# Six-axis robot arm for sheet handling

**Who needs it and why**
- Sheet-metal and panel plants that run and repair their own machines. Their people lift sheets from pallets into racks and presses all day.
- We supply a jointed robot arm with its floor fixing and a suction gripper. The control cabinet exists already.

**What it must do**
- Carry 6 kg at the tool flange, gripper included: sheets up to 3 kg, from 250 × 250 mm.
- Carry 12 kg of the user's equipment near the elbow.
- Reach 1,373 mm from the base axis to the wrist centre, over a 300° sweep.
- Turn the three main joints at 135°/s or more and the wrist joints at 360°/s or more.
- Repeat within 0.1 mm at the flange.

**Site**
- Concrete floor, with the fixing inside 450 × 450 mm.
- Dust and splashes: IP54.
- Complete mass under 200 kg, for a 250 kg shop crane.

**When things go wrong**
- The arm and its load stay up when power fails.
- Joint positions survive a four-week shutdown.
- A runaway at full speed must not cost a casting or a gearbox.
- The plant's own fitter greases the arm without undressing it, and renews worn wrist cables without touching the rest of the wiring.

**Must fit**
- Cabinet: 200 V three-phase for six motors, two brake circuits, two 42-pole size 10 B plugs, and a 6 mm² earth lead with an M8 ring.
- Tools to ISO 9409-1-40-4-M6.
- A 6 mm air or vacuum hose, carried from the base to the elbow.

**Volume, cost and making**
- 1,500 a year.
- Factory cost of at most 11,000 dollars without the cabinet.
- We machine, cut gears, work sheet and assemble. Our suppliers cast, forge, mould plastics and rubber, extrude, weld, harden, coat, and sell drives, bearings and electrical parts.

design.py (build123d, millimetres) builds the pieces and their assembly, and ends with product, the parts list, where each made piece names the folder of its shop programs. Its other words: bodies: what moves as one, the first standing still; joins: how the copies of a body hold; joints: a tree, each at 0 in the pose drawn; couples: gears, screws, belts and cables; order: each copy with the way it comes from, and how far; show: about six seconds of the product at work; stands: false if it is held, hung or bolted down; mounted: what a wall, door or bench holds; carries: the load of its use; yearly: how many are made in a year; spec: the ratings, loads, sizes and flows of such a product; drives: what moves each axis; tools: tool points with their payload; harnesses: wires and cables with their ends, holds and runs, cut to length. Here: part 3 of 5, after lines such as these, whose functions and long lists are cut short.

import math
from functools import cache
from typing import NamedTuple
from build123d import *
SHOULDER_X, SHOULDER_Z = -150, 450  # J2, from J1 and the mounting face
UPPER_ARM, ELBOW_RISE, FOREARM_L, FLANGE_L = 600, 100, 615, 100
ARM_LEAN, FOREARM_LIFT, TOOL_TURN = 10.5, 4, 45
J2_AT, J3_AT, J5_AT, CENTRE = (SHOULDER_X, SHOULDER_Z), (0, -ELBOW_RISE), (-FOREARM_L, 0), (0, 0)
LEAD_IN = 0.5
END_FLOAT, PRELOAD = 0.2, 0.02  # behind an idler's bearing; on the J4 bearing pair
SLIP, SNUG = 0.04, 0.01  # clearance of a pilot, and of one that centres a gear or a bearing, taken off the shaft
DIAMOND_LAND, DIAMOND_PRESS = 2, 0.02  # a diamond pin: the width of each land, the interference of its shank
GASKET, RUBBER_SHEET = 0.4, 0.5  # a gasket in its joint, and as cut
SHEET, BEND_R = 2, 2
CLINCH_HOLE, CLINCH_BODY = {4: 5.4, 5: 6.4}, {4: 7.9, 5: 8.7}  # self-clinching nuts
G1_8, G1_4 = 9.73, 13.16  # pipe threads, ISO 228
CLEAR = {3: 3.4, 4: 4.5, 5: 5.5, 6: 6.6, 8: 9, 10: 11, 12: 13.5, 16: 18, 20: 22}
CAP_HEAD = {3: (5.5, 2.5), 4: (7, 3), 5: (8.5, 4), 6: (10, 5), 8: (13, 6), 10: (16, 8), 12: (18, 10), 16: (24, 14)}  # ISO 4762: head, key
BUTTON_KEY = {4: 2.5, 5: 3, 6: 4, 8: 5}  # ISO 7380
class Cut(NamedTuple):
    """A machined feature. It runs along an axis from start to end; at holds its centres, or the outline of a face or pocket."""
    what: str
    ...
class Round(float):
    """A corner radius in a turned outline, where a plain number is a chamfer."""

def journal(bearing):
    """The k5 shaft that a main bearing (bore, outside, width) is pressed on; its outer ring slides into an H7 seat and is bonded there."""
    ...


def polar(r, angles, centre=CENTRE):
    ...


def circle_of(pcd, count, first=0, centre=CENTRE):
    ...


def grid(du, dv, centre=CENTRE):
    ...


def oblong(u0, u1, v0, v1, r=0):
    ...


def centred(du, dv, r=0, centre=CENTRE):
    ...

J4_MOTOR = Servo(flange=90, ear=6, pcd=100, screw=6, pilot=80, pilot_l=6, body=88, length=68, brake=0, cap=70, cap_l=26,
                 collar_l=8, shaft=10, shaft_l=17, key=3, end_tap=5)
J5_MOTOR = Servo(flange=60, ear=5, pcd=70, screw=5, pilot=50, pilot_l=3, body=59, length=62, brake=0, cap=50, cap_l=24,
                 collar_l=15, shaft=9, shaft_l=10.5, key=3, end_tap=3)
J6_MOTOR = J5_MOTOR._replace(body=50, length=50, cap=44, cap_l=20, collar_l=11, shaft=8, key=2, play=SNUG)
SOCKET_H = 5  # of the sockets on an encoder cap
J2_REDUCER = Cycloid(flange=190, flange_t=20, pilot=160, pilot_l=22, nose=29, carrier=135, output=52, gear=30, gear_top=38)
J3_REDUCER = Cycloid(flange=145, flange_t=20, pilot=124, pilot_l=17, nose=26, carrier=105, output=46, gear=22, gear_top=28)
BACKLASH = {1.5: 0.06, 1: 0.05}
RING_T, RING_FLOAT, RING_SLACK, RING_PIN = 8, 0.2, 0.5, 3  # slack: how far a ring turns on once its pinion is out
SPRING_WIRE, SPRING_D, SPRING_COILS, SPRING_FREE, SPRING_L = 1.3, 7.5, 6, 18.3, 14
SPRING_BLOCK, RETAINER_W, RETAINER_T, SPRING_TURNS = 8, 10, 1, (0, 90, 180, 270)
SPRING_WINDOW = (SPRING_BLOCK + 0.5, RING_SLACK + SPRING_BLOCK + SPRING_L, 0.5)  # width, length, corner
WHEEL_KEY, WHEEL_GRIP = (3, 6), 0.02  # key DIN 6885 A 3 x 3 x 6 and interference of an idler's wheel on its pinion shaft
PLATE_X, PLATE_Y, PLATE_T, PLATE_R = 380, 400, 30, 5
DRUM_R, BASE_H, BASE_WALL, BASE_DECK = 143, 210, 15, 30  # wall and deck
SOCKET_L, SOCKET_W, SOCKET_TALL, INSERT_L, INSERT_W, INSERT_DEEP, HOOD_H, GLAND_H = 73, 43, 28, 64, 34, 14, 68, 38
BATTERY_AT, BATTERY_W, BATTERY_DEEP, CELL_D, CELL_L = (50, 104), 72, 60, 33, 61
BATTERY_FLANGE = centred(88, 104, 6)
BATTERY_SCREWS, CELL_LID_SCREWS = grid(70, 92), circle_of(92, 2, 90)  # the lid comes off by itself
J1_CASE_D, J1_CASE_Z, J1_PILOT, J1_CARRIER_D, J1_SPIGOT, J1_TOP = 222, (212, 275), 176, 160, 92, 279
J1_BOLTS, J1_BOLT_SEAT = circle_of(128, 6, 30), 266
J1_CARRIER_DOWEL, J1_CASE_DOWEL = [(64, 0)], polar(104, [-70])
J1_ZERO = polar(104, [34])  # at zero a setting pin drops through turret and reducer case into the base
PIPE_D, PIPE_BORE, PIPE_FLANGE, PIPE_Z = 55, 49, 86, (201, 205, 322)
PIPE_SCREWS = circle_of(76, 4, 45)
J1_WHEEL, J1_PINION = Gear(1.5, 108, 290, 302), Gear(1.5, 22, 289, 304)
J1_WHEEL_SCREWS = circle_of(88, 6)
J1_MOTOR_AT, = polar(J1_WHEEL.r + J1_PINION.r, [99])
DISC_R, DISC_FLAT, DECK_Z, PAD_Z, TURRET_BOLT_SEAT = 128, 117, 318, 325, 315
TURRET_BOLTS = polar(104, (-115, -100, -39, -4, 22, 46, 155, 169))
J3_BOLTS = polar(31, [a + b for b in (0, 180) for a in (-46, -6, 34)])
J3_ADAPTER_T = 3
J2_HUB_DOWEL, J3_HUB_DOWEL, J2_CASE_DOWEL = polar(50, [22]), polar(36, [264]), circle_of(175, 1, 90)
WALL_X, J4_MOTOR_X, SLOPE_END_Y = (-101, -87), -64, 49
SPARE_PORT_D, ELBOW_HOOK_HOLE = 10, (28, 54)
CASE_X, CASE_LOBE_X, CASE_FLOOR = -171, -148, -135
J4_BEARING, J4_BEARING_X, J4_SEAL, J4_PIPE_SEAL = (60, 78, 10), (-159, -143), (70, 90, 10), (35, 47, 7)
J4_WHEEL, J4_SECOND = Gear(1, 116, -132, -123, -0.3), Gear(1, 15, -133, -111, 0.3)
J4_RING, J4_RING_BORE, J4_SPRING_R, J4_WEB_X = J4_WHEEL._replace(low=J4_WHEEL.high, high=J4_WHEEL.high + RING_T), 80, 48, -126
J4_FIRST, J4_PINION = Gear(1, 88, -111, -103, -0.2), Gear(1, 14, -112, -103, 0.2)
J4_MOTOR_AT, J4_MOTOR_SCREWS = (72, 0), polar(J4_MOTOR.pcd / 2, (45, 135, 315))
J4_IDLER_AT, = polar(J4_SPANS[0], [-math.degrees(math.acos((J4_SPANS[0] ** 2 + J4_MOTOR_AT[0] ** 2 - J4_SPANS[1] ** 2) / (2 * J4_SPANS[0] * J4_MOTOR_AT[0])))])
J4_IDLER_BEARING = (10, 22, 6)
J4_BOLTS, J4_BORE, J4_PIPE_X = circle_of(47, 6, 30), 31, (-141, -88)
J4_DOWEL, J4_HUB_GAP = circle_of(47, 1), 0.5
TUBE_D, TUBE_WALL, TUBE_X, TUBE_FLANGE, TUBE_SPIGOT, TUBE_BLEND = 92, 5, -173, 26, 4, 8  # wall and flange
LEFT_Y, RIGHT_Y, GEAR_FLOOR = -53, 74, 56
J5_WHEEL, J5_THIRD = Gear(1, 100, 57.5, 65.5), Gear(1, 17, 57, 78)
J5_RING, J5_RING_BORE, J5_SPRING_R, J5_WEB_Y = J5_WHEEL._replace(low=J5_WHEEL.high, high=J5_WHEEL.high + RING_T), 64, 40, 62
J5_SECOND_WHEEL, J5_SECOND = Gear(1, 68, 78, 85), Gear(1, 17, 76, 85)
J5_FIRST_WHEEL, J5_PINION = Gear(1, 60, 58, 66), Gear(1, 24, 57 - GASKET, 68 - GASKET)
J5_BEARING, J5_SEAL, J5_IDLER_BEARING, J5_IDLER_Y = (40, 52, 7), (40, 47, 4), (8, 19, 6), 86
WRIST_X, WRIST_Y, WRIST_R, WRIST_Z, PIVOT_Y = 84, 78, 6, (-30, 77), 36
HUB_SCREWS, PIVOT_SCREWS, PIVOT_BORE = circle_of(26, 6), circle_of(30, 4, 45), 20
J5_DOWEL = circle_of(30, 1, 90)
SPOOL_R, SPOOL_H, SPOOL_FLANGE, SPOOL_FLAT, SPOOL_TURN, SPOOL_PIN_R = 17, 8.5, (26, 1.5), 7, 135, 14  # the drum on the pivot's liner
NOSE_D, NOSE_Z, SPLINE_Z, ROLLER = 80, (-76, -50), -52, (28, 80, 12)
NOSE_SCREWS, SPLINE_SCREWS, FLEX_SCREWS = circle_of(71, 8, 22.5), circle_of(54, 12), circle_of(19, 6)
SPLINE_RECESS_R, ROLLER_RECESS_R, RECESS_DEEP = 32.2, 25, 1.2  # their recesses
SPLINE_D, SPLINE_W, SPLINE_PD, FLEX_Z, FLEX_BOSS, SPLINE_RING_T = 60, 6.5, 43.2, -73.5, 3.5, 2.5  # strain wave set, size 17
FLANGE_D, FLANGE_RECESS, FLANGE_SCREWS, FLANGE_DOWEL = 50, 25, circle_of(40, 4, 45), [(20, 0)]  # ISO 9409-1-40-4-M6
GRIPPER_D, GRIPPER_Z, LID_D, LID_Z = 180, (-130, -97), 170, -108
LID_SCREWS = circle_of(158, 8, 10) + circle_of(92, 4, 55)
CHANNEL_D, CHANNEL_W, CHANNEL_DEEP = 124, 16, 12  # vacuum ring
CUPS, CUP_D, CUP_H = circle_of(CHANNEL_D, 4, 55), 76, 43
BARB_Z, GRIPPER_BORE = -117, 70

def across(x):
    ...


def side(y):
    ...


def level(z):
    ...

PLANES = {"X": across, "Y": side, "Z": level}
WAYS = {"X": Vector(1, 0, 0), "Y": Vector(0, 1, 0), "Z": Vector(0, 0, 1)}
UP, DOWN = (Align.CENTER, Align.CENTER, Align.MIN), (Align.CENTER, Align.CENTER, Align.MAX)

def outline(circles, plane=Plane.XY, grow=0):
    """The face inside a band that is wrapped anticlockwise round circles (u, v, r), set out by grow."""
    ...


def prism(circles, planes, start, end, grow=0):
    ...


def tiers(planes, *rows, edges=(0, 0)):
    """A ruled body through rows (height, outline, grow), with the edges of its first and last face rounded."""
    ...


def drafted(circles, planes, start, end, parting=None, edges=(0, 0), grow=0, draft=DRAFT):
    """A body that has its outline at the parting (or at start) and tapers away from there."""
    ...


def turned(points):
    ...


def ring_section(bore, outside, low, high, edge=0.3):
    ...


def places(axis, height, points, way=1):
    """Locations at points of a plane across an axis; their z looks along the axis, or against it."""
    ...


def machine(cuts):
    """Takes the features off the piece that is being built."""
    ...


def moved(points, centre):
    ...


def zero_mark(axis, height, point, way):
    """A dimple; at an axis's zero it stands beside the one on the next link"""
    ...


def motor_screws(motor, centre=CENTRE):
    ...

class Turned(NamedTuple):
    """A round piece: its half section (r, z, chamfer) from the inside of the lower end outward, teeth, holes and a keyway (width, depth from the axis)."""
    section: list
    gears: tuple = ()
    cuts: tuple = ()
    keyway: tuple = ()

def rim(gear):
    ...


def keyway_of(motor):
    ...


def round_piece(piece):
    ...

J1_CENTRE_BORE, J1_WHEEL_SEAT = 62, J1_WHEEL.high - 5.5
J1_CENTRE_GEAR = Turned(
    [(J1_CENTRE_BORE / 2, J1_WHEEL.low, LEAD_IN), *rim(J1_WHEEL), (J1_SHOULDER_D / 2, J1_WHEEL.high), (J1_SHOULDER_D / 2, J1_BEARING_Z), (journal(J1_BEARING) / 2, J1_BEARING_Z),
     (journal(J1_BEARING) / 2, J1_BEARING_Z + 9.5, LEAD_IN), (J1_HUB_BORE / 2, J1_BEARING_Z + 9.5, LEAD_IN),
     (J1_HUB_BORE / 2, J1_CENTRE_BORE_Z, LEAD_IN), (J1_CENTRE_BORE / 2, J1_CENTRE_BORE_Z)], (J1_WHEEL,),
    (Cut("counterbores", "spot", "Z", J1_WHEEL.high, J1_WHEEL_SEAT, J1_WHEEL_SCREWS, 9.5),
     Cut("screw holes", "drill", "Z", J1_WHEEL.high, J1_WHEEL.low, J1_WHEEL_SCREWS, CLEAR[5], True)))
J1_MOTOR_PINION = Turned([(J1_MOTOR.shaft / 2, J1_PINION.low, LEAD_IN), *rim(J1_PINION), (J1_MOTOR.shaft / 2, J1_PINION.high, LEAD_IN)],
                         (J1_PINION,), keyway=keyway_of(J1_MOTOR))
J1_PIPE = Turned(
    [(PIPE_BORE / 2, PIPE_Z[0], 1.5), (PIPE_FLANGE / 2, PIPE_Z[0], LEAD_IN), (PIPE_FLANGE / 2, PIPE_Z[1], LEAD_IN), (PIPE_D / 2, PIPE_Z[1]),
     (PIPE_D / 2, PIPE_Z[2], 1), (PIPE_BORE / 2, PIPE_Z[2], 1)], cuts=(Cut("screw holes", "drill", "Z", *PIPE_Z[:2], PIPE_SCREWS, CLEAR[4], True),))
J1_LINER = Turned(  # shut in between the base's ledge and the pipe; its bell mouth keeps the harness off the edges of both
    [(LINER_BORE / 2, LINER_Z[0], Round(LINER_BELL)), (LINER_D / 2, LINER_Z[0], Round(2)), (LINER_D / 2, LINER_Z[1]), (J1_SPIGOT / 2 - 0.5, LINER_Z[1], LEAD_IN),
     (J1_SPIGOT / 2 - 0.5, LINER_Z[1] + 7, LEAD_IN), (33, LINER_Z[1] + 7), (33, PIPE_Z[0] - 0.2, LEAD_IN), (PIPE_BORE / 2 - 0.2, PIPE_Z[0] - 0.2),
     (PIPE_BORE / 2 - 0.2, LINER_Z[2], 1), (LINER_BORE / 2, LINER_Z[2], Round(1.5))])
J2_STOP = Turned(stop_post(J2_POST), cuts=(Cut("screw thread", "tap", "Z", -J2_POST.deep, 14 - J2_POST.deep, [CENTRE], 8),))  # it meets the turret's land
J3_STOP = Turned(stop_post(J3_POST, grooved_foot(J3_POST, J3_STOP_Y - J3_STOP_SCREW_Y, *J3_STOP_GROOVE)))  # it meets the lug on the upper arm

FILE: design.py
J3_ADAPTER = Turned(ring_section(26, J3_REDUCER.carrier - 0.2, 0, J3_ADAPTER_T), cuts=(
    Cut("bolt holes", "drill", "Z", J3_ADAPTER_T, 0, J3_BOLTS, 18.5, True), Cut("dowel hole", "drill", "Z", J3_ADAPTER_T, 0, J3_HUB_DOWEL, 8.5, True),
    Cut("grease way from the inlet to the bore", "drill", "Z", J3_ADAPTER_T, 0, [(-4, 17.5)], 13, True)))

J4_HUB_END, J4_SHOULDER = TUBE_X - TUBE_SPIGOT, J4_BEARING_X[1] + J4_BEARING[2]
J4_HUB_D, J5_HUB_D = J4_BEARING[0] - SNUG, J5_BEARING[0] - SNUG


def dished(wheel, pilot, web):
    """From a final wheel's teeth inward: the pilot of its setting ring, and the recess down to its web."""
    r, top = (pilot - SLIP) / 2, wheel.high + 2.5
    return [*rim(wheel), (r, wheel.high), (r, top, 0.3), (pilot / 2 - 3, top, 0.3), (pilot / 2 - 3, web)]


def ring_turn(ring):
    """How far the springs turn a setting ring past its wheel's teeth: the play of the mesh."""
    return math.degrees(2 * BACKLASH[ring.module] / ring.r)


def spring_blocks(ring, r):
    """The places on a final wheel of the blocks that its springs bear on."""
    y = SPRING_WINDOW[1] / 2 + r * math.radians(ring_turn(ring)) - SPRING_L - SPRING_BLOCK / 2
    return [Rot(0, 0, turn) * Pos(r, y, ring.low) for turn in SPRING_TURNS]


def ring_screws(ring, r):
    return [(place.position.X, place.position.Y) for place in spring_blocks(ring, r)]


def pin_hole(gear, r):
    """A pin through ring and wheel keeps their teeth in line while the pinion goes in, and is then drawn."""
    return Cut("fitting pin hole", "ream", "Z", gear.high, gear.low, polar(r, [45]), RING_PIN, True)


def setting_ring(teeth, bore, r):
    """The second half of a split wheel."""
    return Turned([(bore / 2, teeth.low, 0.3), *rim(teeth), (bore / 2, teeth.high, 0.3)], (teeth,), (pin_hole(teeth, r),))


def windowed(piece, r):
    """A setting ring with a window for each spring and its block."""
    with BuildPart() as ring:
        add(round_piece(piece))
        with BuildSketch(level(piece.gears[0].low)):
            with PolarLocations(r, len(SPRING_TURNS)):
                RectangleRounded(*SPRING_WINDOW)
        extrude(amount=RING_T, mode=Mode.SUBTRACT)
    return ring.part


def ring_retainer(ring, r):
    """It lies on the spring blocks, covers the springs and leaves the ring free to turn"""
    with BuildPart() as plate:
        with BuildSketch():
            middle = math.hypot(*ring_screws(ring, r)[0])
            Circle(round(middle + RETAINER_W / 2, 1))
            Circle(round(middle - RETAINER_W / 2, 1), mode=Mode.SUBTRACT)
            with Locations(*ring_screws(ring, r), *pin_hole(ring, r).at):
                Circle(CLEAR[4] / 2, mode=Mode.SUBTRACT)
        extrude(amount=RETAINER_T)
    return plate.part


J4_FINAL_GEAR = Turned(
    [(J4_BORE / 2, J4_HUB_END, 1), (J4_HUB_D / 2, J4_HUB_END, LEAD_IN), (J4_HUB_D / 2, J4_BEARING_X[0]),
     (journal(J4_BEARING) / 2, J4_BEARING_X[0]), (journal(J4_BEARING) / 2, J4_SHOULDER), (32.5, J4_SHOULDER), (32.5, J4_WHEEL.low),
     *dished(J4_WHEEL, J4_RING_BORE, J4_WEB_X), (J4_PIPE_SEAL[0] / 2, J4_WEB_X, LEAD_IN), (J4_PIPE_SEAL[0] / 2, J4_PIPE_X[0]), (J4_BORE / 2, J4_PIPE_X[0])], (J4_WHEEL,),
    (Cut("ring threads", "tap", "Z", J4_WHEEL.high, J4_WHEEL.low, ring_screws(J4_RING, J4_SPRING_R), 4, True), pin_hole(J4_WHEEL, J4_SPRING_R),
     Cut("bolt holes", "drill", "Z", J4_WEB_X, J4_HUB_END, J4_BOLTS, CLEAR[6], True),
     Cut("dowel hole", "ream", "Z", J4_HUB_END, J4_HUB_END + 5.5, J4_DOWEL, 4)))
J4_SETTING_RING = setting_ring(J4_RING, J4_RING_BORE, J4_SPRING_R)
# The forearm's bolts clamp collar, inner rings and spacer against the gear's shoulder; the hub's end stays clear.
# Spacers are ground in steps of 0.01, and one is picked that is shorter than the case's measured shoulder by the preload
J4_SPACER_X = (J4_BEARING_X[0] + J4_BEARING[2] + PRELOAD, J4_BEARING_X[1])
J4_SPACER = Turned(ring_section(J4_BEARING[0] + 0.2, 65, *J4_SPACER_X, 0.2))
J4_PIPE = Turned(ring_section(J4_BORE, J4_PIPE_SEAL[0] + 0.05, *J4_PIPE_X, 0.7))  # pressed into the final gear
J4_COLLAR = Turned(  # the seal runs on it
    [(J4_BEARING[0] / 2, TUBE_X, LEAD_IN), (J4_SEAL[0] / 2, TUBE_X, LEAD_IN), (J4_SEAL[0] / 2, J4_BEARING_X[0] - 1, 1), (32.5, J4_BEARING_X[0] - 1),
     (32.5, J4_BEARING_X[0] + PRELOAD), (J4_BEARING[0] / 2, J4_BEARING_X[0] + PRELOAD, LEAD_IN)])


def wheel_bore(bearing):
    return bearing[0] + 2


def idler_seats(bearing):
    """The ground diameters of a pinion shaft: its journals, and the seat of its wheel."""
    return bearing[0] - SNUG, wheel_bore(bearing) + WHEEL_GRIP


def key_middle(pinion, wheel):
    return (wheel.low + wheel.high + math.copysign(0.6, wheel.low - pinion.low)) / 2


def idler(bearing, pinion, wheel, low, high):
    """A pinion shaft with a keyed seat for its wheel, between bearings that end at low and begin at high. Nothing on it stands above the pinion's roots, so the hob runs out."""
    (r, seat), shoulder, neck = (d / 2 for d in idler_seats(bearing)), bearing[0] / 2 + 1.2, 6.5
    if wheel.low > pinion.low:
        middle = [(shoulder, low), (shoulder, pinion.low), *rim(pinion), (seat, pinion.high), (seat, high, 0.3)]
    else:
        middle = [(seat, low, 0.3), (seat, wheel.high), (neck, wheel.high), (neck, pinion.low), *rim(pinion), (shoulder, pinion.high), (shoulder, high)]
    return Turned([(0, low - bearing[2]), (r, low - bearing[2], LEAD_IN), (r, low), *middle, (r, high), (r, high + bearing[2], LEAD_IN), (0, high + bearing[2])], (pinion,),
                  (Cut("key seat", "pocket", "X", seat + 1, wheel_bore(bearing) / 2 - 1.8, centred(*WHEEL_KEY, 1.4, (0, key_middle(pinion, wheel)))),))


def idler_wheel(bearing, wheel, hole):
    r = wheel_bore(bearing) / 2
    return Turned([(r, wheel.low, 0.3), *rim(wheel), (r, wheel.high, 0.3)], (wheel,),
                  (Cut("lightening holes", "drill", "Z", wheel.high, wheel.low, circle_of(2 * wheel.r - hole - 10, 6, 30), hole, True),), (WHEEL_KEY[0], r + 1.4))


J4_IDLER = idler(J4_IDLER_BEARING, J4_SECOND, J4_FIRST, CASE_FLOOR, WALL_X[0])
J4_IDLER_WHEEL = idler_wheel(J4_IDLER_BEARING, J4_FIRST, 22)
J4_SLEEVE_R, J4_SLEEVE_X = 8.7, (J4_MOTOR_X - J4_MOTOR.collar_l - 20.5, J4_MOTOR_X - J4_MOTOR.collar_l)
J4_SHAFT_ROOM = J4_SLEEVE_X[1] - J4_MOTOR.shaft_l - 0.5
J4_MOTOR_PINION = Turned(  # its sleeve sits on the motor's shaft
    [(CLEAR[5] / 2, J4_PINION.low), *rim(J4_PINION), (5.5, J4_PINION.high), (5.5, J4_SLEEVE_X[0]), (J4_SLEEVE_R, J4_SLEEVE_X[0], LEAD_IN), (J4_SLEEVE_R, J4_SLEEVE_X[1], LEAD_IN),
     (J4_MOTOR.shaft / 2, J4_SLEEVE_X[1], 0.3), (J4_MOTOR.shaft / 2, J4_SHAFT_ROOM), (CLEAR[5] / 2, J4_SHAFT_ROOM)], (J4_PINION,),
    (Cut("key slot", "pocket", "X", J4_SLEEVE_R, 3, oblong(-J4_MOTOR.key / 2, J4_MOTOR.key / 2, J4_SHAFT_ROOM + 1, J4_SLEEVE_X[1] + 3, 1.3)),))

J5_HUB_BORE = 16
J5_FINAL_GEAR = Turned(  # its hub is the right pivot
    [(J5_HUB_BORE / 2, PIVOT_Y, LEAD_IN), (J5_HUB_D / 2, PIVOT_Y, 0.8), (J5_HUB_D / 2, GEAR_FLOOR - J5_BEARING[2]), (journal(J5_BEARING) / 2, GEAR_FLOOR - J5_BEARING[2]),
     (journal(J5_BEARING) / 2, GEAR_FLOOR), (21.8, GEAR_FLOOR), (21.8, J5_WHEEL.low), *dished(J5_WHEEL, J5_RING_BORE, J5_WEB_Y), (J5_HUB_BORE / 2, J5_WEB_Y, LEAD_IN)], (J5_WHEEL,),
    (Cut("ring threads", "tap", "Z", J5_WHEEL.high, J5_WHEEL.low, ring_screws(J5_RING, J5_SPRING_R), 4, True), pin_hole(J5_WHEEL, J5_SPRING_R),
     Cut("screw holes", "drill", "Z", J5_WEB_Y, PIVOT_Y, HUB_SCREWS, CLEAR[5], True),
     Cut("dowel hole", "ream", "Z", PIVOT_Y, PIVOT_Y + 5.5, [(u, -v) for u, v in J5_DOWEL], 4)))
J5_SETTING_RING = setting_ring(J5_RING, J5_RING_BORE, J5_SPRING_R)
J5_THIRD_GEAR = idler(J5_IDLER_BEARING, J5_THIRD, J5_SECOND_WHEEL, GEAR_FLOOR, J5_IDLER_Y)
J5_THIRD_GEAR_WHEEL = idler_wheel(J5_IDLER_BEARING, J5_SECOND_WHEEL, 16)
J5_SECOND_GEAR = idler(J5_IDLER_BEARING, J5_SECOND, J5_FIRST_WHEEL, GEAR_FLOOR, J5_IDLER_Y)
J5_SECOND_GEAR_WHEEL = idler_wheel(J5_IDLER_BEARING, J5_FIRST_WHEEL, 14)
J5_MOTOR_PINION = Turned([(J5_MOTOR.shaft / 2, J5_PINION.low, 0.3), *rim(J5_PINION), (J5_MOTOR.shaft / 2, J5_PINION.high, 0.3)],
                         (J5_PINION,), keyway=keyway_of(J5_MOTOR))
PIVOT_END, PIVOT_SEAT = LEFT_Y - 3, LEFT_Y + 1
J5_HOLLOW_PIVOT = Turned(
    [(PIVOT_BORE / 2, PIVOT_END, LEAD_IN), (21.8, PIVOT_END, LEAD_IN), (21.8, LEFT_Y), (journal(J5_BEARING) / 2, LEFT_Y), (journal(J5_BEARING) / 2, LEFT_Y + J5_BEARING[2]),
     (J5_HUB_D / 2, LEFT_Y + J5_BEARING[2]), (J5_HUB_D / 2, -PIVOT_Y, LEAD_IN), (PIVOT_BORE / 2, -PIVOT_Y, LEAD_IN)],
    cuts=(Cut("counterbores", "spot", "Z", PIVOT_END, PIVOT_SEAT, PIVOT_SCREWS, 7.5), Cut("screw holes", "drill", "Z", PIVOT_END, -PIVOT_Y, PIVOT_SCREWS, CLEAR[4], True),
          Cut("liner dowel hole", "ream", "Z", PIVOT_END, PIVOT_END + 5, [(SPOOL_PIN_R, 0)], 3)))
PIVOT_LINER = Turned(  # the J6 strands lie still in its bore, leave by the gap in its drum and are tied there
    [(8.5, -17, 0.5), (PIVOT_BORE / 2 + 0.04, -17, LEAD_IN), (PIVOT_BORE / 2 + 0.04, 0), (SPOOL_FLANGE[0], 0), (*SPOOL_FLANGE, 0.5), (SPOOL_R, SPOOL_FLANGE[1]),
     (SPOOL_R, SPOOL_H, LEAD_IN), (11, SPOOL_H, LEAD_IN), (11, SPOOL_FLANGE[1]), (8.5, SPOOL_FLANGE[1], Round(2))],
    cuts=(Cut("gap in the drum", "face", "Z", SPOOL_H + 1, SPOOL_FLANGE[1], oblong(SPOOL_FLAT, 40, -30, 30)),
          Cut("dowel hole", "ream", "Z", SPOOL_H, 0, polar(SPOOL_PIN_R, [-SPOOL_TURN]), 3, True),
          Cut("tie hole", "drill", "Y", SPOOL_R, 10, [(0, SPOOL_FLANGE[1] + 2.5)], 3, True)))

NOSE_BORE, ROLLER_Z = 46, NOSE_Z[0] - ROLLER[2]
J6_GREASE_X, J6_GREASE = 36, (0, -67)  # inlet and outlet face each other
J6_FIRST_ADAPTER = Turned(
    [(ROLLER_RECESS_R, NOSE_Z[0], 0.1), (NOSE_D / 2, NOSE_Z[0], 0.3), (NOSE_D / 2, NOSE_Z[1], 0.3), (SPLINE_D / 2, NOSE_Z[1], 0.3), (SPLINE_D / 2, SPLINE_Z),
     (NOSE_BORE / 2, SPLINE_Z, 0.3), (NOSE_BORE / 2, NOSE_Z[0] + RECESS_DEEP, 0.3), (ROLLER_RECESS_R, NOSE_Z[0] + RECESS_DEEP)],
    cuts=(Cut("nose screw holes", "drill", "Z", *NOSE_Z[::-1], NOSE_SCREWS, CLEAR[3], True), Cut("spline threads", "tap", "Z", SPLINE_Z, SPLINE_Z - 8, SPLINE_SCREWS, 3),
          *[cut for s in (-1, 1) for cut in (Cut("grease port seat", "spot", "X", s * NOSE_D / 2, s * J6_GREASE_X, [J6_GREASE], 12),
                                             Cut("grease port", "tap", "X", s * J6_GREASE_X, s * 22, [J6_GREASE], 6, True))]))
J6_SECOND_ADAPTER = Turned(ring_section(NOSE_BORE, SPLINE_D - 0.4, 0, SPLINE_RING_T, 0.2),
                           cuts=(Cut("screw holes", "drill", "Z", SPLINE_RING_T, 0, SPLINE_SCREWS, CLEAR[3], True),))
FLEX_BORE = 11
# The flange's journal ends short of the bearing's inner ring, which the J6 ring's rim therefore clamps. The rings' hubs are ground in steps of 0.02,
# and one is picked that is lower than the measured step by the nip, so that the ring stays flat under the flexspline
JOURNAL_END, J6_NIP = NOSE_Z[0] - 0.2, 0.06
J6_RING = Turned([(FLEX_BORE / 2 + 0.1, JOURNAL_END + J6_NIP, 0.2), (13.5, JOURNAL_END + J6_NIP), (13.5, NOSE_Z[0]), (19, NOSE_Z[0], 0.2), (19, FLEX_Z, 0.2),
                  (FLEX_BORE / 2 + 0.1, FLEX_Z, 0.2)], cuts=(Cut("screw holes", "drill", "Z", FLEX_Z, JOURNAL_END, FLEX_SCREWS, CLEAR[5], True),))
TOOL_FLANGE = Turned(
    [(0, 4 - FLANGE_L), (FLANGE_RECESS / 2, 4 - FLANGE_L), (FLANGE_RECESS / 2, -FLANGE_L, LEAD_IN), ((FLANGE_D - SLIP) / 2, -FLANGE_L, LEAD_IN),
     ((FLANGE_D - SLIP) / 2, ROLLER_Z - 1, LEAD_IN), (16.6, ROLLER_Z - 1), (16.6, ROLLER_Z), (journal(ROLLER) / 2, ROLLER_Z), (journal(ROLLER) / 2, JOURNAL_END, LEAD_IN),
     ((FLEX_BORE - SNUG) / 2, JOURNAL_END), ((FLEX_BORE - SNUG) / 2, FLEX_Z + 3, 0.3), (0, FLEX_Z + 3)],
    cuts=(Cut("tool threads", "tap", "Z", -FLANGE_L, ROLLER_Z - 1, FLANGE_SCREWS, 6, True), Cut("dowel hole", "ream", "Z", -FLANGE_L, 6 - FLANGE_L, FLANGE_DOWEL, 6),
          Cut("flexspline threads", "tap", "Z", JOURNAL_END, NOSE_Z[0] - 8, FLEX_SCREWS, 5), zero_mark("Y", FLANGE_D / 2, (0, ROLLER_Z - 4), 1)))

GRIPPER_ADAPTER = Turned(
    [(12, LID_Z, LEAD_IN), (LID_D / 2 - 0.1, LID_Z, LEAD_IN), (LID_D / 2 - 0.1, GRIPPER_Z[1], 0.3), (FLANGE_D / 2, GRIPPER_Z[1], LEAD_IN), (FLANGE_D / 2, -FLANGE_L),
     (12, -FLANGE_L, LEAD_IN)],
    cuts=(Cut("flange screw holes", "drill", "Z", -FLANGE_L, LID_Z, FLANGE_SCREWS, CLEAR[6], True), Cut("dowel hole", "ream", "Z", -FLANGE_L, LID_Z, FLANGE_DOWEL, 6, True),
          Cut("disc screw holes", "drill", "Z", GRIPPER_Z[1], LID_Z, LID_SCREWS, CLEAR[4], True)))
DISC_SEAT = LID_Z - GASKET
GRIPPER_DISC = Turned(
    [(GRIPPER_BORE / 2, GRIPPER_Z[0], LEAD_IN), (GRIPPER_D / 2, GRIPPER_Z[0], 1), (GRIPPER_D / 2, GRIPPER_Z[1], 1), (LID_D / 2, GRIPPER_Z[1], 0.3), (LID_D / 2, DISC_SEAT),
     (GRIPPER_BORE / 2, DISC_SEAT, LEAD_IN)],
    cuts=(Cut("vacuum ring", "channel", "Z", DISC_SEAT, DISC_SEAT - CHANNEL_DEEP, [CENTRE], CHANNEL_D),
          Cut("adapter threads", "tap", "Z", DISC_SEAT, DISC_SEAT - 10.5, LID_SCREWS, 4),
          Cut("cup ports, G1/4", "tap", "Z", DISC_SEAT - CHANNEL_DEEP, GRIPPER_Z[0], CUPS, G1_4, True),
          Cut("barb seat", "spot", "X", GRIPPER_D / 2, GRIPPER_D / 2 - 1, [(0, BARB_Z)], 17),
          Cut("barb port, G1/8", "tap", "X", GRIPPER_D / 2 - 1, (CHANNEL_D + CHANNEL_W) / 2 - 1, [(0, BARB_Z)], G1_8, True)))


def make_j1_centre_gear():
    return round_piece(J1_CENTRE_GEAR)


def make_j1_pinion():
    return round_piece(J1_MOTOR_PINION)


def make_j1_cable_pipe():
    return round_piece(J1_PIPE)


def make_j1_pipe_liner():
    return round_piece(J1_LINER)


def make_j2_stop():
    return round_piece(J2_STOP)


def make_j3_stop():
    return round_piece(J3_STOP)


def make_j3_adapter_plate():
    return round_piece(J3_ADAPTER)


def make_j4_final_gear():
    return round_piece(J4_FINAL_GEAR)


def make_j4_cable_pipe():
    return round_piece(J4_PIPE)


def make_j4_seal_collar():
    return round_piece(J4_COLLAR)


def make_j4_intermediate_gear():
    return round_piece(J4_IDLER)


def make_j4_setting_ring():
    return windowed(J4_SETTING_RING, J4_SPRING_R)


def make_j4_ring_retainer():
    return ring_retainer(J4_RING, J4_SPRING_R)


SPRING_BLOCK_H = RING_T + RING_FLOAT
SPRING_BLOCK_CUTS = [Cut("screw hole", "drill", "Z", SPRING_BLOCK_H + 0.3, 0, [CENTRE], 4.2, True)]


def make_spring_block():
    with BuildPart() as block:
        with BuildSketch():
            RectangleRounded(SPRING_BLOCK, SPRING_BLOCK, 0.3)
        extrude(amount=SPRING_BLOCK_H)
        machine(SPRING_BLOCK_CUTS)
    return block.part


def make_ring_spring():
    with BuildPart() as spring:
        Cylinder(SPRING_D / 2, SPRING_L, align=UP)
        Hole(SPRING_D / 2 - SPRING_WIRE)
    return spring.part


def make_j4_bearing_spacer():
    return round_piece(J4_SPACER)


def make_j4_first_wheel():
    return round_piece(J4_IDLER_WHEEL)


def make_j4_pinion():
    return round_piece(J4_MOTOR_PINION)


def make_j5_final_gear():
    return round_piece(J5_FINAL_GEAR)


def make_j5_third_gear():
    return round_piece(J5_THIRD_GEAR)


def make_j5_second_gear():
    return round_piece(J5_SECOND_GEAR)


def make_j5_setting_ring():
    return windowed(J5_SETTING_RING, J5_SPRING_R)


def make_j5_ring_retainer():
    return ring_retainer(J5_RING, J5_SPRING_R)


def make_j5_second_wheel():
    return round_piece(J5_THIRD_GEAR_WHEEL)


def make_j5_first_wheel():
    return round_piece(J5_SECOND_GEAR_WHEEL)


def make_j5_pinion():
    return round_piece(J5_MOTOR_PINION)


def make_j5_hollow_pivot():
    return round_piece(J5_HOLLOW_PIVOT)


def make_pivot_liner():
    return round_piece(PIVOT_LINER)


def make_j6_first_adapter():
    return round_piece(J6_FIRST_ADAPTER)


def make_j6_second_adapter():
    return round_piece(J6_SECOND_ADAPTER)


def make_j6_ring():
    return round_piece(J6_RING)


def make_tool_flange():
    return round_piece(TOOL_FLANGE)


def make_gripper_adapter():
    return round_piece(GRIPPER_ADAPTER)


def make_gripper_disc():
    return round_piece(GRIPPER_DISC)


# ================================================================ bought units
def spindle(*steps):
    """A solid of revolution from steps (diameter, from z, to z)."""
    return turned([(0, steps[0][1]), *[(d / 2, z) for d, *ends in steps for z in ends], (0, steps[-1][2])])


def face_groove(bore, cord, z, way):
    """The groove of an O-ring in a face at z; way points into the metal."""
    low, high = sorted((z - way, z + way * 0.8 * cord))
    return turned([(bore / 2 - 0.15 * cord, low), (bore / 2 + 1.15 * cord, low), (bore / 2 + 1.15 * cord, high), (bore / 2 - 0.15 * cord, high)])


def pilot_groove(bore, cord, z):
    """The groove of an O-ring round a pilot."""
    return turned([(bore / 2, z - 0.65 * cord), (bore / 2 + cord, z - 0.65 * cord), (bore / 2 + cord, z + 0.65 * cord), (bore / 2, z + 0.65 * cord)])


def key_slot(motor, low, high):
    width, depth = keyway_of(motor)
    return prism(oblong(0, depth, -width / 2, width / 2), level, low, high)


MOTOR_O_RING = {110: (105, 3.1), 80: (75, 3.1)}  # by pilot


def make_stator(motor):
    with BuildPart() as stator:
        with BuildSketch():
            RectangleRounded(motor.flange, motor.flange, motor.flange / 9)
            with Locations(*motor_screws(motor)):
                Circle(CLEAR[motor.screw] / 2, mode=Mode.SUBTRACT)
        extrude(amount=motor.ear)
        with BuildSketch(level(motor.ear)):
            RegularPolygon(motor.body / 2, 8, major_radius=False, rotation=22.5)
        extrude(amount=motor.length - motor.ear)
        add(turned([(0, -motor.pilot_l), ((motor.pilot - motor.play) / 2, -motor.pilot_l, LEAD_IN), ((motor.pilot - motor.play) / 2, 0), (0, 0)]))
        if motor.pilot in MOTOR_O_RING:
            add(pilot_groove(*MOTOR_O_RING[motor.pilot], -motor.pilot_l / 2), mode=Mode.SUBTRACT)
        add(spindle((1.4 * motor.shaft + 0.1, -motor.pilot_l, 0.2 * motor.length - 0.5), (motor.body / 2 + 1, 0.2 * motor.length - 0.5, 0.8 * motor.length + 0.5),
                    (motor.shaft + 0.1, 0.8 * motor.length + 0.5, motor.length)), mode=Mode.SUBTRACT)
    return stator.part


def shaft_end(motor):
    return -motor.collar_l - motor.shaft_l


def rotor_cuts(motor):
    return [Cut("end thread", "tap", "Z", shaft_end(motor), shaft_end(motor) + 2.8 * motor.end_tap, [CENTRE], motor.end_tap)] * bool(motor.end_tap)


STUD_L = 8.5


def make_rotor(motor):
    end, (width, depth) = shaft_end(motor), keyway_of(motor)
    with BuildPart() as rotor:
        add(spindle(*[(10, end - STUD_L, end)] * (not motor.end_tap), (motor.shaft - 0.02, end, -motor.collar_l), (1.4 * motor.shaft, -motor.collar_l, 0.2 * motor.length),
                    (motor.body / 2, 0.2 * motor.length, 0.8 * motor.length), (motor.shaft, 0.8 * motor.length, motor.length + motor.brake + 8)))
        add(prism(oblong(0, depth - 0.15, 0.01 - width / 2, width / 2 - 0.01), level, end + 2, -motor.collar_l - 1))  # its key
        machine(rotor_cuts(motor))
    return rotor.part


def make_brake(motor):
    with BuildPart() as brake:
        with BuildSketch(level(motor.length)):
            RegularPolygon(motor.body / 2 - 3, 8, major_radius=False, rotation=22.5)
            Circle(motor.shaft / 2 + 0.5, mode=Mode.SUBTRACT)
        extrude(amount=motor.brake)
    return brake.part


def motor_sockets(motor, turn):
    """The mouths of the power and the encoder socket: beside each other on the cap's side, or with no turn on its end."""
    low = motor.length + motor.brake
    if turn is None:
        return [Pos(s * 9, 6, low + motor.cap_l + SOCKET_H) for s in (-1, 1)]
    return [Rot(0, 0, turn) * place for place in places("X", motor.cap / 2 + SOCKET_H, [(s * motor.cap / 5, low + motor.cap_l / 2) for s in (-1, 1)])]


def make_encoder(motor, turn):
    with BuildPart() as encoder:
        with Locations((0, 0, motor.length + motor.brake)):
            Cylinder(motor.cap / 2, motor.cap_l, align=UP)
            fillet(encoder.edges().sort_by(Axis.Z)[-1], motor.cap / 14)
            Cylinder(motor.shaft / 2 + 0.5, 9, align=UP, mode=Mode.SUBTRACT)
        with Locations(*motor_sockets(motor, turn)):
            Box(0.36 * motor.cap, 0.6 * motor.cap_l, SOCKET_H + motor.cap / 5, align=DOWN)
    return encoder.part


REDUCER_O_RING = {160: (155, 3.1), 124: (119, 3.1), 135: (130, 3.1), 105: (100, 3.1)}  # by pilot


def carrier_steps(reducer, play=0):
    """The carrier is waisted between its two main bearings, where the lobed discs run."""
    low, d = -reducer.pilot_l - 1 - play, reducer.carrier - SLIP + 2 * play
    return (d, low, play - 6), (d - 14, play - 6, 14 - play), (d, 14 - play, reducer.output)


def carrier_cuts(reducer, bolts):
    return [Cut("output threads", "tap", "Z", reducer.output, reducer.output - 17, bolts, 10)]


def make_reducer_case(reducer, bolts, dowel):
    r = (reducer.pilot - SLIP) / 2
    with BuildPart() as case:
        add(turned([(0, -reducer.pilot_l), (r, -reducer.pilot_l, 1), (r, 0), (reducer.flange / 2, 0, LEAD_IN), (reducer.flange / 2, reducer.flange_t, LEAD_IN),
                    (r, reducer.flange_t), (r, reducer.nose, 1), (0, reducer.nose)]))
        add([spindle(*carrier_steps(reducer, 0.1)), pilot_groove(*REDUCER_O_RING[reducer.pilot], -6)], mode=Mode.SUBTRACT)
        with Locations(*bolts):
            Hole(CLEAR[8 if reducer is J2_REDUCER else 6] / 2)
        with Locations(*dowel):
            Hole((6 if reducer is J2_REDUCER else 5) / 2)
    return case.part


def make_reducer_carrier(reducer, bolts, dowel):
    with BuildPart() as carrier:
        add(spindle(*carrier_steps(reducer)))
        chamfer(carrier.edges().sort_by(Axis.Z)[-1], 1)
        add(pilot_groove(*REDUCER_O_RING[reducer.carrier], reducer.output - 6), mode=Mode.SUBTRACT)
        Hole(reducer.gear / 2 + 1.5)  # the grease passes round the input gear
        machine([*carrier_cuts(reducer, bolts), Cut("dowel hole", "ream", "Z", reducer.output, reducer.output - 9, dowel, 8)])
    return carrier.part


def make_input_gear(reducer, motor, face):
    """The reducer's input gear, keyed on the shaft of a motor whose flange lies at face."""
    low = face + motor.collar_l
    with BuildPart() as gear:
        add(spindle((reducer.gear - 2, low, low + 24), (0.6 * reducer.gear, low + 24, reducer.gear_top - 12), (reducer.gear, reducer.gear_top - 12, reducer.gear_top)))
        add([spindle((motor.shaft, low, low + motor.shaft_l + 1)), key_slot(motor, low, low + motor.shaft_l)], mode=Mode.SUBTRACT)
        Hole(CLEAR[motor.end_tap] / 2)
    return gear.part


J1_CASE_CUTS = [Cut("turret threads", "tap", "Z", J1_CASE_Z[1], J1_CASE_Z[1] - 16, TURRET_BOLTS, 10),
                Cut("dowel hole", "ream", "Z", J1_CASE_Z[1], J1_CASE_Z[1] - 9, J1_CASE_DOWEL, 8), Cut("zero hole", "ream", "Z", *J1_CASE_Z, J1_ZERO, 8, True)]
J1_CARRIER_CUTS = [Cut("counterbores", "spot", "Z", J1_TOP, J1_BOLT_SEAT, J1_BOLTS, 19), Cut("bolt holes", "drill", "Z", J1_TOP, BASE_H, J1_BOLTS, CLEAR[12], True),
                   Cut("pipe threads", "tap", "Z", PIPE_Z[1], PIPE_Z[1] + 9, PIPE_SCREWS, 4), Cut("dowel hole", "ream", "Z", BASE_H, BASE_H + 9, J1_CARRIER_DOWEL, 8)]
J1_INPUT_CUTS = [Cut("centre gear threads", "tap", "Z", J1_WHEEL.low, J1_TOP + 2, J1_WHEEL_SCREWS, 5, True)]
J1_O_RINGS = [(60, 3.1, PIPE_Z[1], 1), (100, 2, BASE_H, 1), (150, 2, BASE_H, 1), (182, 2, J1_CASE_Z[1], -1)]  # bore, cord, face, way into the metal


def j1_carrier_steps(play=0):
    d = J1_CARRIER_D + 2 * play
    return (J1_SPIGOT - SLIP, PIPE_Z[1], BASE_H), (d, BASE_H, 230 + play), (d - 12, 230 + play, 258 - play), (d, 258 - play, J1_TOP)

def make_j1_reducer_case():
    low, high = J1_CASE_Z
    with BuildPart() as case:
        add(turned([(0, low), (J1_CASE_D / 2, low, 1), (J1_CASE_D / 2, high, LEAD_IN), ((J1_PILOT - SLIP) / 2, high), ((J1_PILOT - SLIP) / 2, J1_TOP, LEAD_IN), (0, J1_TOP)]))
        add([spindle(*j1_carrier_steps(0.1)), face_groove(*J1_O_RINGS[3])], mode=Mode.SUBTRACT)
        machine(J1_CASE_CUTS)
    return case.part


def make_j1_reducer_carrier():
    with BuildPart() as carrier:
        add(spindle(*j1_carrier_steps()))
        add([spindle((PIPE_D + 0.1, PIPE_Z[1], 255), (72.2, 255, J1_TOP)), *[face_groove(*ring) for ring in J1_O_RINGS[:3]]], mode=Mode.SUBTRACT)
        machine(J1_CARRIER_CUTS)
    return carrier.part


def make_j1_reducer_input():
    with BuildPart() as sleeve:
        add(spindle((72, 255.1, J1_TOP + 2), (100, J1_TOP + 2, J1_WHEEL.low), (J1_CENTRE_BORE - SLIP, J1_WHEEL.low, J1_WHEEL.low + 5)))
        add(spindle((PIPE_D + 2, BASE_H, PAD_Z)), mode=Mode.SUBTRACT)
        machine(J1_INPUT_CUTS)
    return sleeve.part


def make_circular_spline():
    with BuildPart() as ring:
        add(turned(ring_section(SPLINE_PD + 0.1, SPLINE_D - SNUG, SPLINE_Z, SPLINE_Z + SPLINE_W)))
        machine([Cut("screw holes", "drill", "Z", SPLINE_Z + SPLINE_W, SPLINE_Z, SPLINE_SCREWS, CLEAR[3], True)])
    return ring.part


def make_flexspline():
    r, top, boss = SPLINE_PD / 2 - 0.15, SPLINE_Z + SPLINE_W, 14
    with BuildPart() as cup:
        add(turned([(FLEX_BORE / 2, FLEX_Z), (boss, FLEX_Z), (boss, FLEX_Z + 0.5), (r, FLEX_Z + 0.5, 1.5), (r, top), (r - 0.6, top), (r - 0.6, FLEX_Z + 1.1, 1.2),
                    (boss, FLEX_Z + 1.1), (boss, FLEX_Z + FLEX_BOSS), (FLEX_BORE / 2, FLEX_Z + FLEX_BOSS)]))
        machine([Cut("screw holes", "drill", "Z", FLEX_Z + FLEX_BOSS, FLEX_Z, FLEX_SCREWS, CLEAR[5], True)])
    return cup.part


def make_wave_generator():
    hub = WRIST_Z[0] + GASKET - J6_MOTOR.collar_l
    with BuildPart() as plug:
        add(spindle((SPLINE_PD - 1.7, SPLINE_Z, SPLINE_Z + SPLINE_W - 0.3), (18.8, SPLINE_Z + SPLINE_W - 0.3, hub)))
        add([spindle((J6_MOTOR.shaft, SPLINE_Z, hub)), key_slot(J6_MOTOR, SPLINE_Z, hub), face_groove(33, 2, SPLINE_Z, 1)], mode=Mode.SUBTRACT)
    return plug.part


NOSE_SCREW_SEAT = ROLLER_Z + 3.5


def roller_track(play=0):
    return [(21 + play, ROLLER_Z), (21 + play, ROLLER_Z + 2), (25 + play, ROLLER_Z + 6), (21 + play, ROLLER_Z + 10), (21 + play, NOSE_Z[0])]


def make_roller_outer_ring():
    pilot = (NOSE_BORE - SNUG) / 2
    with BuildPart() as ring:
        add(turned([*roller_track(0.1)[3::-1], (ROLLER[1] / 2, ROLLER_Z, LEAD_IN), (ROLLER[1] / 2, NOSE_Z[0], 0.3), (pilot, NOSE_Z[0]), (pilot, NOSE_Z[0] + 4, 0.3),
                    (22, NOSE_Z[0] + 4), (22, NOSE_Z[0] + 2), (21.1, NOSE_Z[0] + 2)]))
        machine([Cut("counterbores", "spot", "Z", ROLLER_Z, NOSE_SCREW_SEAT, NOSE_SCREWS, 6.2), Cut("screw holes", "drill", "Z", ROLLER_Z, NOSE_Z[0], NOSE_SCREWS, CLEAR[3], True)])
    return ring.part


def make_roller_inner_ring():
    with BuildPart() as ring:
        add(turned([(ROLLER[0] / 2, ROLLER_Z, 0.5), *roller_track(), (ROLLER[0] / 2, NOSE_Z[0], 0.5)]))
    return ring.part


@cache
def make_inner_ring(bore, outside, width):
    with BuildPart() as ring:
        add(turned(ring_section(bore, bore + 0.32 * (outside - bore), 0, width, 0.4)))
    return ring.part


@cache
def make_outer_ring(bore, outside, width):
    """The outer ring, with its balls and cage as a narrower band."""
    cage, race = (bore + 0.32 * (outside - bore)) / 2 + 0.05, (outside - 0.3 * (outside - bore)) / 2
    with BuildPart() as ring:
        add(turned([(cage, 0.6), (race, 0.6), (race, 0), (outside / 2, 0, 0.3), (outside / 2, width, 0.3), (race, width), (race, width - 0.6), (cage, width - 0.6)]))
    return ring.part


def make_shaft_seal(shaft, outside, width):
    """The air side lies on z = 0."""
    r, h = shaft / 2, (outside - shaft) / 2
    ring = [(0.93, 0), (1, 0.1), (1, 0.9), (0.93, 1), (0.76, 1), (0.72, 0.95), (0.72, 0.28)]
    lip = [(0.3, 0.28), (0.25, 0.42), (0.36, 0.6), (0.36, 0.88), (0.23, 0.95), (0, 0.72), (0.2, 0.28), (0.22, 0)]
    with BuildPart() as seal:
        add(turned([(r + a * h, b * width) for a, b in ring] + [(r + a * width, b * width) for a, b in lip]))
    return seal.part


@cache
def make_o_ring(bore, cord):
    with BuildPart() as ring:
        Torus((bore + cord) / 2, cord / 2)
    return ring.part


def hexagon(flats, low, high):
    with BuildPart() as bar:
        with BuildSketch(level(low)):
            RegularPolygon(flats / 2, 6, major_radius=False)
        extrude(amount=high - low)
    return bar.part


@cache
def make_screw(standard, d, length):
    head, key = CAP_HEAD[d]
    if standard == "ISO7380":
        top, key = 0.55 * d, BUTTON_KEY[d]
        crown = [(0.95 * d, 0), (0.95 * d, 0.08 * d), (0.82 * d, 0.26 * d), (0.62 * d, 0.44 * d), (0.4 * d, top)]
    else:
        top, crown = d, [(head / 2, 0), (head / 2, d, 0.09 * d)]
    with BuildPart() as screw:
        add(turned([(0, -length), (d / 2, -length, min(0.12 * d, 0.6)), (d / 2, 0), *crown, (0, top)]))
        add(hexagon(key, 0.45 * top, top), mode=Mode.SUBTRACT)
    return screw.part


@cache
def make_washer(bore, outside, thickness):
    with BuildPart() as washer:
        Cylinder(outside / 2, thickness, align=UP)
        Hole(bore / 2)
    return washer.part


@cache
def make_nut(d, flats, height):
    with BuildPart() as nut:
        add(hexagon(flats, 0, height))
        add(turned([(d / 2, 0), (0.6 * flats, 0, min(0.11 * flats, 0.45 * height)), (0.6 * flats, height, min(0.11 * flats, 0.45 * height)), (d / 2, height)]), mode=Mode.INTERSECT)
    return nut.part


@cache
def make_pin(d, low, high):
    with BuildPart() as pin:
        add(turned([(0, low), (d / 2, low, min(0.12 * d, 0.6)), (d / 2, high, min(0.12 * d, 0.6)), (0, high)]))
    return pin.part


def make_diamond_pin(d, length):
    """Its lower half is round and is pressed in. The head bears on two lands, at +y and -y, and is relieved along x"""
    r, shank = (d - SLIP) / 2, (d + DIAMOND_PRESS) / 2
    with BuildPart() as pin:
        add(make_pin(2 * r, 0, length))
        with BuildSketch(level(length / 2)):
            Polygon(*[(s * x, s * y) for s in (1, -1) for x, y in ((DIAMOND_LAND / 2, -r), (0.4 * d, 0), (DIAMOND_LAND / 2, r))], align=None)
        extrude(amount=length / 2, mode=Mode.INTERSECT)
        add(turned([(0, 0), (shank, 0, LEAD_IN), (shank, length / 2), (0, length / 2)]))
    return pin.part


GREASE_NIPPLE_D = 6  # thread, major diameter
GREASE_NIPPLE_DEEP = 5.5  # length of the thread
GREASE_NIPPLE_AF = 7  # hexagon, across flats
GREASE_NIPPLE_BODY = 3  # height of the hexagon
GREASE_NIPPLE_ANGLE = 0  # the head's lean from the thread's axis
GREASE_NIPPLE_Z = 3  # height at which the head's axis leaves the thread's
GREASE_NIPPLE_OUT = 0  # along the head's axis to its foot
GREASE_NIPPLE_HEAD = 6.5  # diameter of the head's bead, which the coupler grips


def make_grease_nipple_nipple():
    lean = math.radians(GREASE_NIPPLE_ANGLE)
    along = (math.sin(lean), 0, math.cos(lean))
    with BuildPart() as nipple:
        Cylinder(GREASE_NIPPLE_D / 2, GREASE_NIPPLE_DEEP, align=(Align.CENTER, Align.CENTER, Align.MAX))
        chamfer(nipple.edges().group_by(Axis.Z)[0], 0.6)
        with BuildSketch():
            RegularPolygon(GREASE_NIPPLE_AF / 2, 6, major_radius=False, rotation=30)  # a flat faces +x
        extrude(amount=GREASE_NIPPLE_BODY)
        with BuildSketch(Plane(origin=(0, 0, GREASE_NIPPLE_Z), x_dir=(along[2], 0, -along[0]), z_dir=(0, -1, 0))):  # half the head
            f = GREASE_NIPPLE_OUT
            Polygon((0, 0), (3, 0), (3, f), (2.45, f + 1.4), (2.45, f + 2.8), (GREASE_NIPPLE_HEAD / 2, f + 3.8), (GREASE_NIPPLE_HEAD / 2, f + 4.9), (1.6, f + 7.5), (0, f + 7.5), align=None)
        revolve(axis=Axis((0, 0, GREASE_NIPPLE_Z), along))
        with Locations(Plane(origin=(0, 0, GREASE_NIPPLE_Z), x_dir=(along[2], 0, -along[0]), z_dir=along).offset(GREASE_NIPPLE_OUT + 7.5)):
            Cylinder(1, 1, mode=Mode.SUBTRACT)
            with Locations((0, 0, -0.9)):
                Sphere(0.9)  # the ball that closes it
        with Locations((0, 0, -GREASE_NIPPLE_DEEP)):
            Cylinder(1.25, GREASE_NIPPLE_DEEP + GREASE_NIPPLE_Z, align=(Align.CENTER, Align.CENTER, Align.MIN), mode=Mode.SUBTRACT)
    return nipple.part


def make_port_plug():
    r = SPARE_PORT_D / 2 + 0.15
    with BuildPart() as plug:
        add(turned([(0, -5), (r - 1, -5), (r + 0.7, -SHEET - 0.5), (r, -SHEET), (r, 0), (r + 2, 0), (r + 2, 2.5, Round(2.2)), (0, 2.5)]))
    return plug.part


@cache
def make_blanking_plug(d):
    with BuildPart() as plug:
        add(turned([(0, -8), (d / 2, -8, 0.6), (d / 2, 0), (d / 2 + 1, 0), (d / 2 + 1, 1.5, 0.6), (0, 1.5)]))
    return plug.part


@cache
def make_wheel_key():
    width, length = WHEEL_KEY
    with BuildPart() as key:
        with BuildSketch(across(-1.8)):
            SlotOverall(length - 0.1, width - SNUG, rotation=90)
        extrude(amount=width)
    return key.part


@cache
def make_clinch_nut(d):
    with BuildPart() as nut:
        add(spindle((CLINCH_HOLE[d], -0.9, 0), (CLINCH_BODY[d], 0, 2)))
        Hole(d / 2)
    return nut.part


@cache
def make_panel_socket():
    """A bulkhead housing with its insert, and a locking lever at each end."""
    with BuildPart() as socket:
        with BuildSketch():
            RectangleRounded(SOCKET_L + 20, SOCKET_W, 4)
            with GridLocations(83, 32, 2, 2):
                Circle(CLEAR[4] / 2, mode=Mode.SUBTRACT)
        extrude(amount=4)
        add(prism(centred(SOCKET_L, SOCKET_W - 2, 5), level, 4, SOCKET_TALL))
        add(prism(centred(INSERT_L, INSERT_W, 2), level, -INSERT_DEEP, SOCKET_TALL + 12))
        for s in (-1, 1):
            add(prism(centred(4, 22, 1, (s * (SOCKET_L / 2 + 1), 0)), level, 9, SOCKET_TALL - 2))
            for y in (-1, 1):
                add(prism([(s * 18, 14, 5), (s * 32, 21, 4)], side, y * (SOCKET_W / 2 - 1), y * (SOCKET_W / 2 + 2)))
    return socket.part


@cache
def make_plug_hood():
    with BuildPart() as hood:
        add(tiers(level, (0, centred(SOCKET_L, SOCKET_W, 5), 0), (38, centred(SOCKET_L - 3, SOCKET_W, 5), 0), (HOOD_H, centred(46, SOCKET_W - 2, 5), 0), edges=(0, 2)))
        add(prism(centred(SOCKET_L + 3, SOCKET_W + 3, 6), level, 0, 5))
        with Locations(*places("Y", 0, [(-22, 10), (22, 10)])):
            Cylinder(3.5, SOCKET_W + 9)  # pegs for the levers
        add([prism(centred(INSERT_L, INSERT_W, 2), level, 0, 36), spindle((32, 30, HOOD_H))], mode=Mode.SUBTRACT)
    return hood.part


@cache
def make_plug_gland():
    with BuildPart() as gland:
        add(turned([(0, -8), (16, -8), (16, 0), (16.5, 0), (16.5, GLAND_H, 4), (0, GLAND_H)]))
        add([hexagon(35, 0, 7), hexagon(35, 20, 31)])
        add(spindle((21, -8, GLAND_H - 10)), mode=Mode.SUBTRACT)  # its sealing insert closes round the cable
    return gland.part


CELLS = grid(CELL_D + 1.5, CELL_D + 1.5)


def make_battery_case():
    with BuildPart() as case:
        with BuildSketch():
            add(outline(BATTERY_FLANGE))
            with Locations(*BATTERY_SCREWS, *CELL_LID_SCREWS):
                Circle(CLEAR[4] / 2, mode=Mode.SUBTRACT)
        extrude(amount=4)
        add(prism(centred(BATTERY_W, BATTERY_W, 14), level, -BATTERY_DEEP, 0))
        with Locations(*[(u, v, 4) for u, v in CELLS]):
            Cylinder(CELL_D / 2 + 0.1, CELL_L, align=DOWN, mode=Mode.SUBTRACT)
    return case.part


def make_battery_lid():
    with BuildPart() as lid:
        add(drafted(BATTERY_FLANGE, level, 4, 13, edges=(0, 2)))
        with Locations(*[(u, v, 13) for u, v in CELL_LID_SCREWS]):
            CounterBoreHole(CLEAR[4] / 2, 4, 5)
        with Locations(*BATTERY_SCREWS):
            Hole(4)
    return lid.part


@cache
def make_cell():
    with BuildPart() as cell:
        add(spindle((CELL_D, 0, CELL_L - 1.5), (9, CELL_L - 1.5, CELL_L)))
    return cell.part


def make_air_fitting(angled):
    """A bulkhead fitting, M14 x 1.5, with a push-in end for 6 mm hose behind the wall."""
    with BuildPart() as fitting:
        add([spindle((11, -18, -10), (14, -10, 0)), hexagon(17, 0, 16 if angled else 8), spindle((11, 8, 33 if angled else 18))])
        if angled:
            add(prism([(0, 27, 4)], across, 0, 28))
            add(prism([(0, 27, 2)], across, 0, 28), mode=Mode.SUBTRACT)
        add(spindle((4.5, -18, 29)), mode=Mode.SUBTRACT)
    return fitting.part


def make_tool_socket():
    with BuildPart() as socket:
        add(spindle((20, -10, 0), (31, 0, 4), (27, 4, 9), (17, 9, 13)))
    return socket.part


def make_tool_socket_cap():
    with BuildPart() as cap:
        add(turned([(8.46, 9), (10, 9), (10, 15, 1), (0, 15), (0, 13), (8.46, 13)]))
    return cap.part


@cache
def make_cup_fitting():
    with BuildPart() as fitting:
        add(spindle((20, -13, -5), (38, -5, 0), (G1_4, 0, 8)))
        Hole(3)
    return fitting.part


@cache
def make_suction_cup():
    r = CUP_D / 2
    with BuildPart() as cup:
        with BuildSketch(Plane.XZ):
            with BuildLine():
                Polyline((10, -13), (10, -5), (20, -5))
                ThreePointArc((20, -5), (26.5, -13), (31, -24))
                Polyline((31, -24), (26, -29), (r - 1, 3 - CUP_H), (r, -CUP_H), (r - 3, -CUP_H), (22, -29), (27, -23), (21, -13), (10, -13))
            make_face()
        revolve(axis=Axis.Z)
    return cup.part


HOSE_FITTING_D = 9.728  # thread's major diameter
HOSE_FITTING_PITCH = 0.907  # thread pitch
HOSE_FITTING_L = 7  # thread length
HOSE_FITTING_HEX = 14  # hexagon across flats
HOSE_FITTING_HEX_H = 5  # hexagon height
HOSE_FITTING_HOSE = 8  # hose bore
HOSE_FITTING_BARB = 9  # diameter over the barbs
HOSE_FITTING_BARB_L = 22  # length of the tail above the hexagon
HOSE_FITTING_N = 4  # barbs
HOSE_FITTING_BORE = 6  # waterway
HOSE_FITTING_H = 34  # overall length


def make_hose_fitting_fitting():
    with BuildPart() as fitting:
        with BuildSketch():
            RegularPolygon(HOSE_FITTING_HEX / 2, 6, major_radius=False)
        extrude(amount=HOSE_FITTING_HEX_H)
        Cone(HOSE_FITTING_HEX * 0.475 + 1.732 * HOSE_FITTING_HEX_H, HOSE_FITTING_HEX * 0.475, HOSE_FITTING_HEX_H, align=(Align.CENTER, Align.CENTER, Align.MIN), mode=Mode.INTERSECT)  # corners turned off
        with Locations((0, 0, -HOSE_FITTING_PITCH)):
            Cylinder(HOSE_FITTING_D / 2, HOSE_FITTING_L - HOSE_FITTING_PITCH, align=(Align.CENTER, Align.CENTER, Align.MAX))
        chamfer(fitting.edges().group_by(Axis.Z)[0], 0.6 * HOSE_FITTING_PITCH)
        Cylinder(HOSE_FITTING_D / 2 - 0.65 * HOSE_FITTING_PITCH, HOSE_FITTING_PITCH, align=(Align.CENTER, Align.CENTER, Align.MAX))  # the thread's run-out
        neck = 0.2 * HOSE_FITTING_BARB_L  # a plain neck, then the barbs
        pitch = (HOSE_FITTING_BARB_L - neck) / HOSE_FITTING_N
        with Locations((0, 0, HOSE_FITTING_HEX_H)):
            Cylinder(HOSE_FITTING_HOSE / 2, neck, align=(Align.CENTER, Align.CENTER, Align.MIN))
        with Locations(*[(0, 0, HOSE_FITTING_HEX_H + neck + k * pitch) for k in range(HOSE_FITTING_N)]):
            Cone(HOSE_FITTING_BARB / 2, HOSE_FITTING_HOSE / 2 - 0.1, pitch, align=(Align.CENTER, Align.CENTER, Align.MIN))
        Cylinder(HOSE_FITTING_BORE / 2, 3 * HOSE_FITTING_H, mode=Mode.SUBTRACT)
    return fitting.part


# ================================================================ places
BASE = Pos(0, 0, PLATE_T)
ARM = BASE * Pos(SHOULDER_X, 0, SHOULDER_Z) * Rot(0, ARM_LEAN, 0)
ELBOW = ARM * Pos(0, 0, UPPER_ARM) * Rot(0, FOREARM_LIFT - ARM_LEAN, 0) * Pos(0, 0, ELBOW_RISE)
WRIST = ELBOW * Pos(-FOREARM_L, 0, 0)
TOOL = WRIST * Rot(0, 0, TOOL_TURN)


def on(frame, axis, height, points, way=1):
    return [frame * place for place in places(axis, height, points, way)]


def at(frame, axis, height, point=CENTRE, way=1):
    return on(frame, axis, height, [point], way)[0]


def outward(frame, axis, height, point, centre=CENTRE, way=1):
    """The place of a point that is measured from a centre, with its x looking away from that centre."""
    plane = PLANES[axis](height)
    origin = plane.from_local_coords(*moved([point], centre))
    return frame * Location(Plane(origin, origin - plane.from_local_coords(centre), WAYS[axis] * way))


def in_mesh(gear, centre, mate, mate_centre, mate_turn=0):
    """The turn of a gear at which its teeth stand in the gaps of its mate."""
    line = math.degrees(math.atan2(centre[1] - mate_centre[1], centre[0] - mate_centre[0]))
    return (line + 180 + 180 / gear.teeth + (line - mate_turn) * mate.teeth / gear.teeth) % (360 / gear.teeth)


J1_TURN = in_mesh(J1_PINION, J1_MOTOR_AT, J1_WHEEL, CENTRE)
J4_RING_TURN, J5_RING_TURN = ring_turn(J4_RING), ring_turn(J5_RING)
J4_IDLER_TURN = in_mesh(J4_SECOND, J4_IDLER_AT, J4_WHEEL, CENTRE, J4_RING_TURN / 2)
J4_TURN = in_mesh(J4_PINION, J4_MOTOR_AT, J4_FIRST, J4_IDLER_AT, J4_IDLER_TURN)
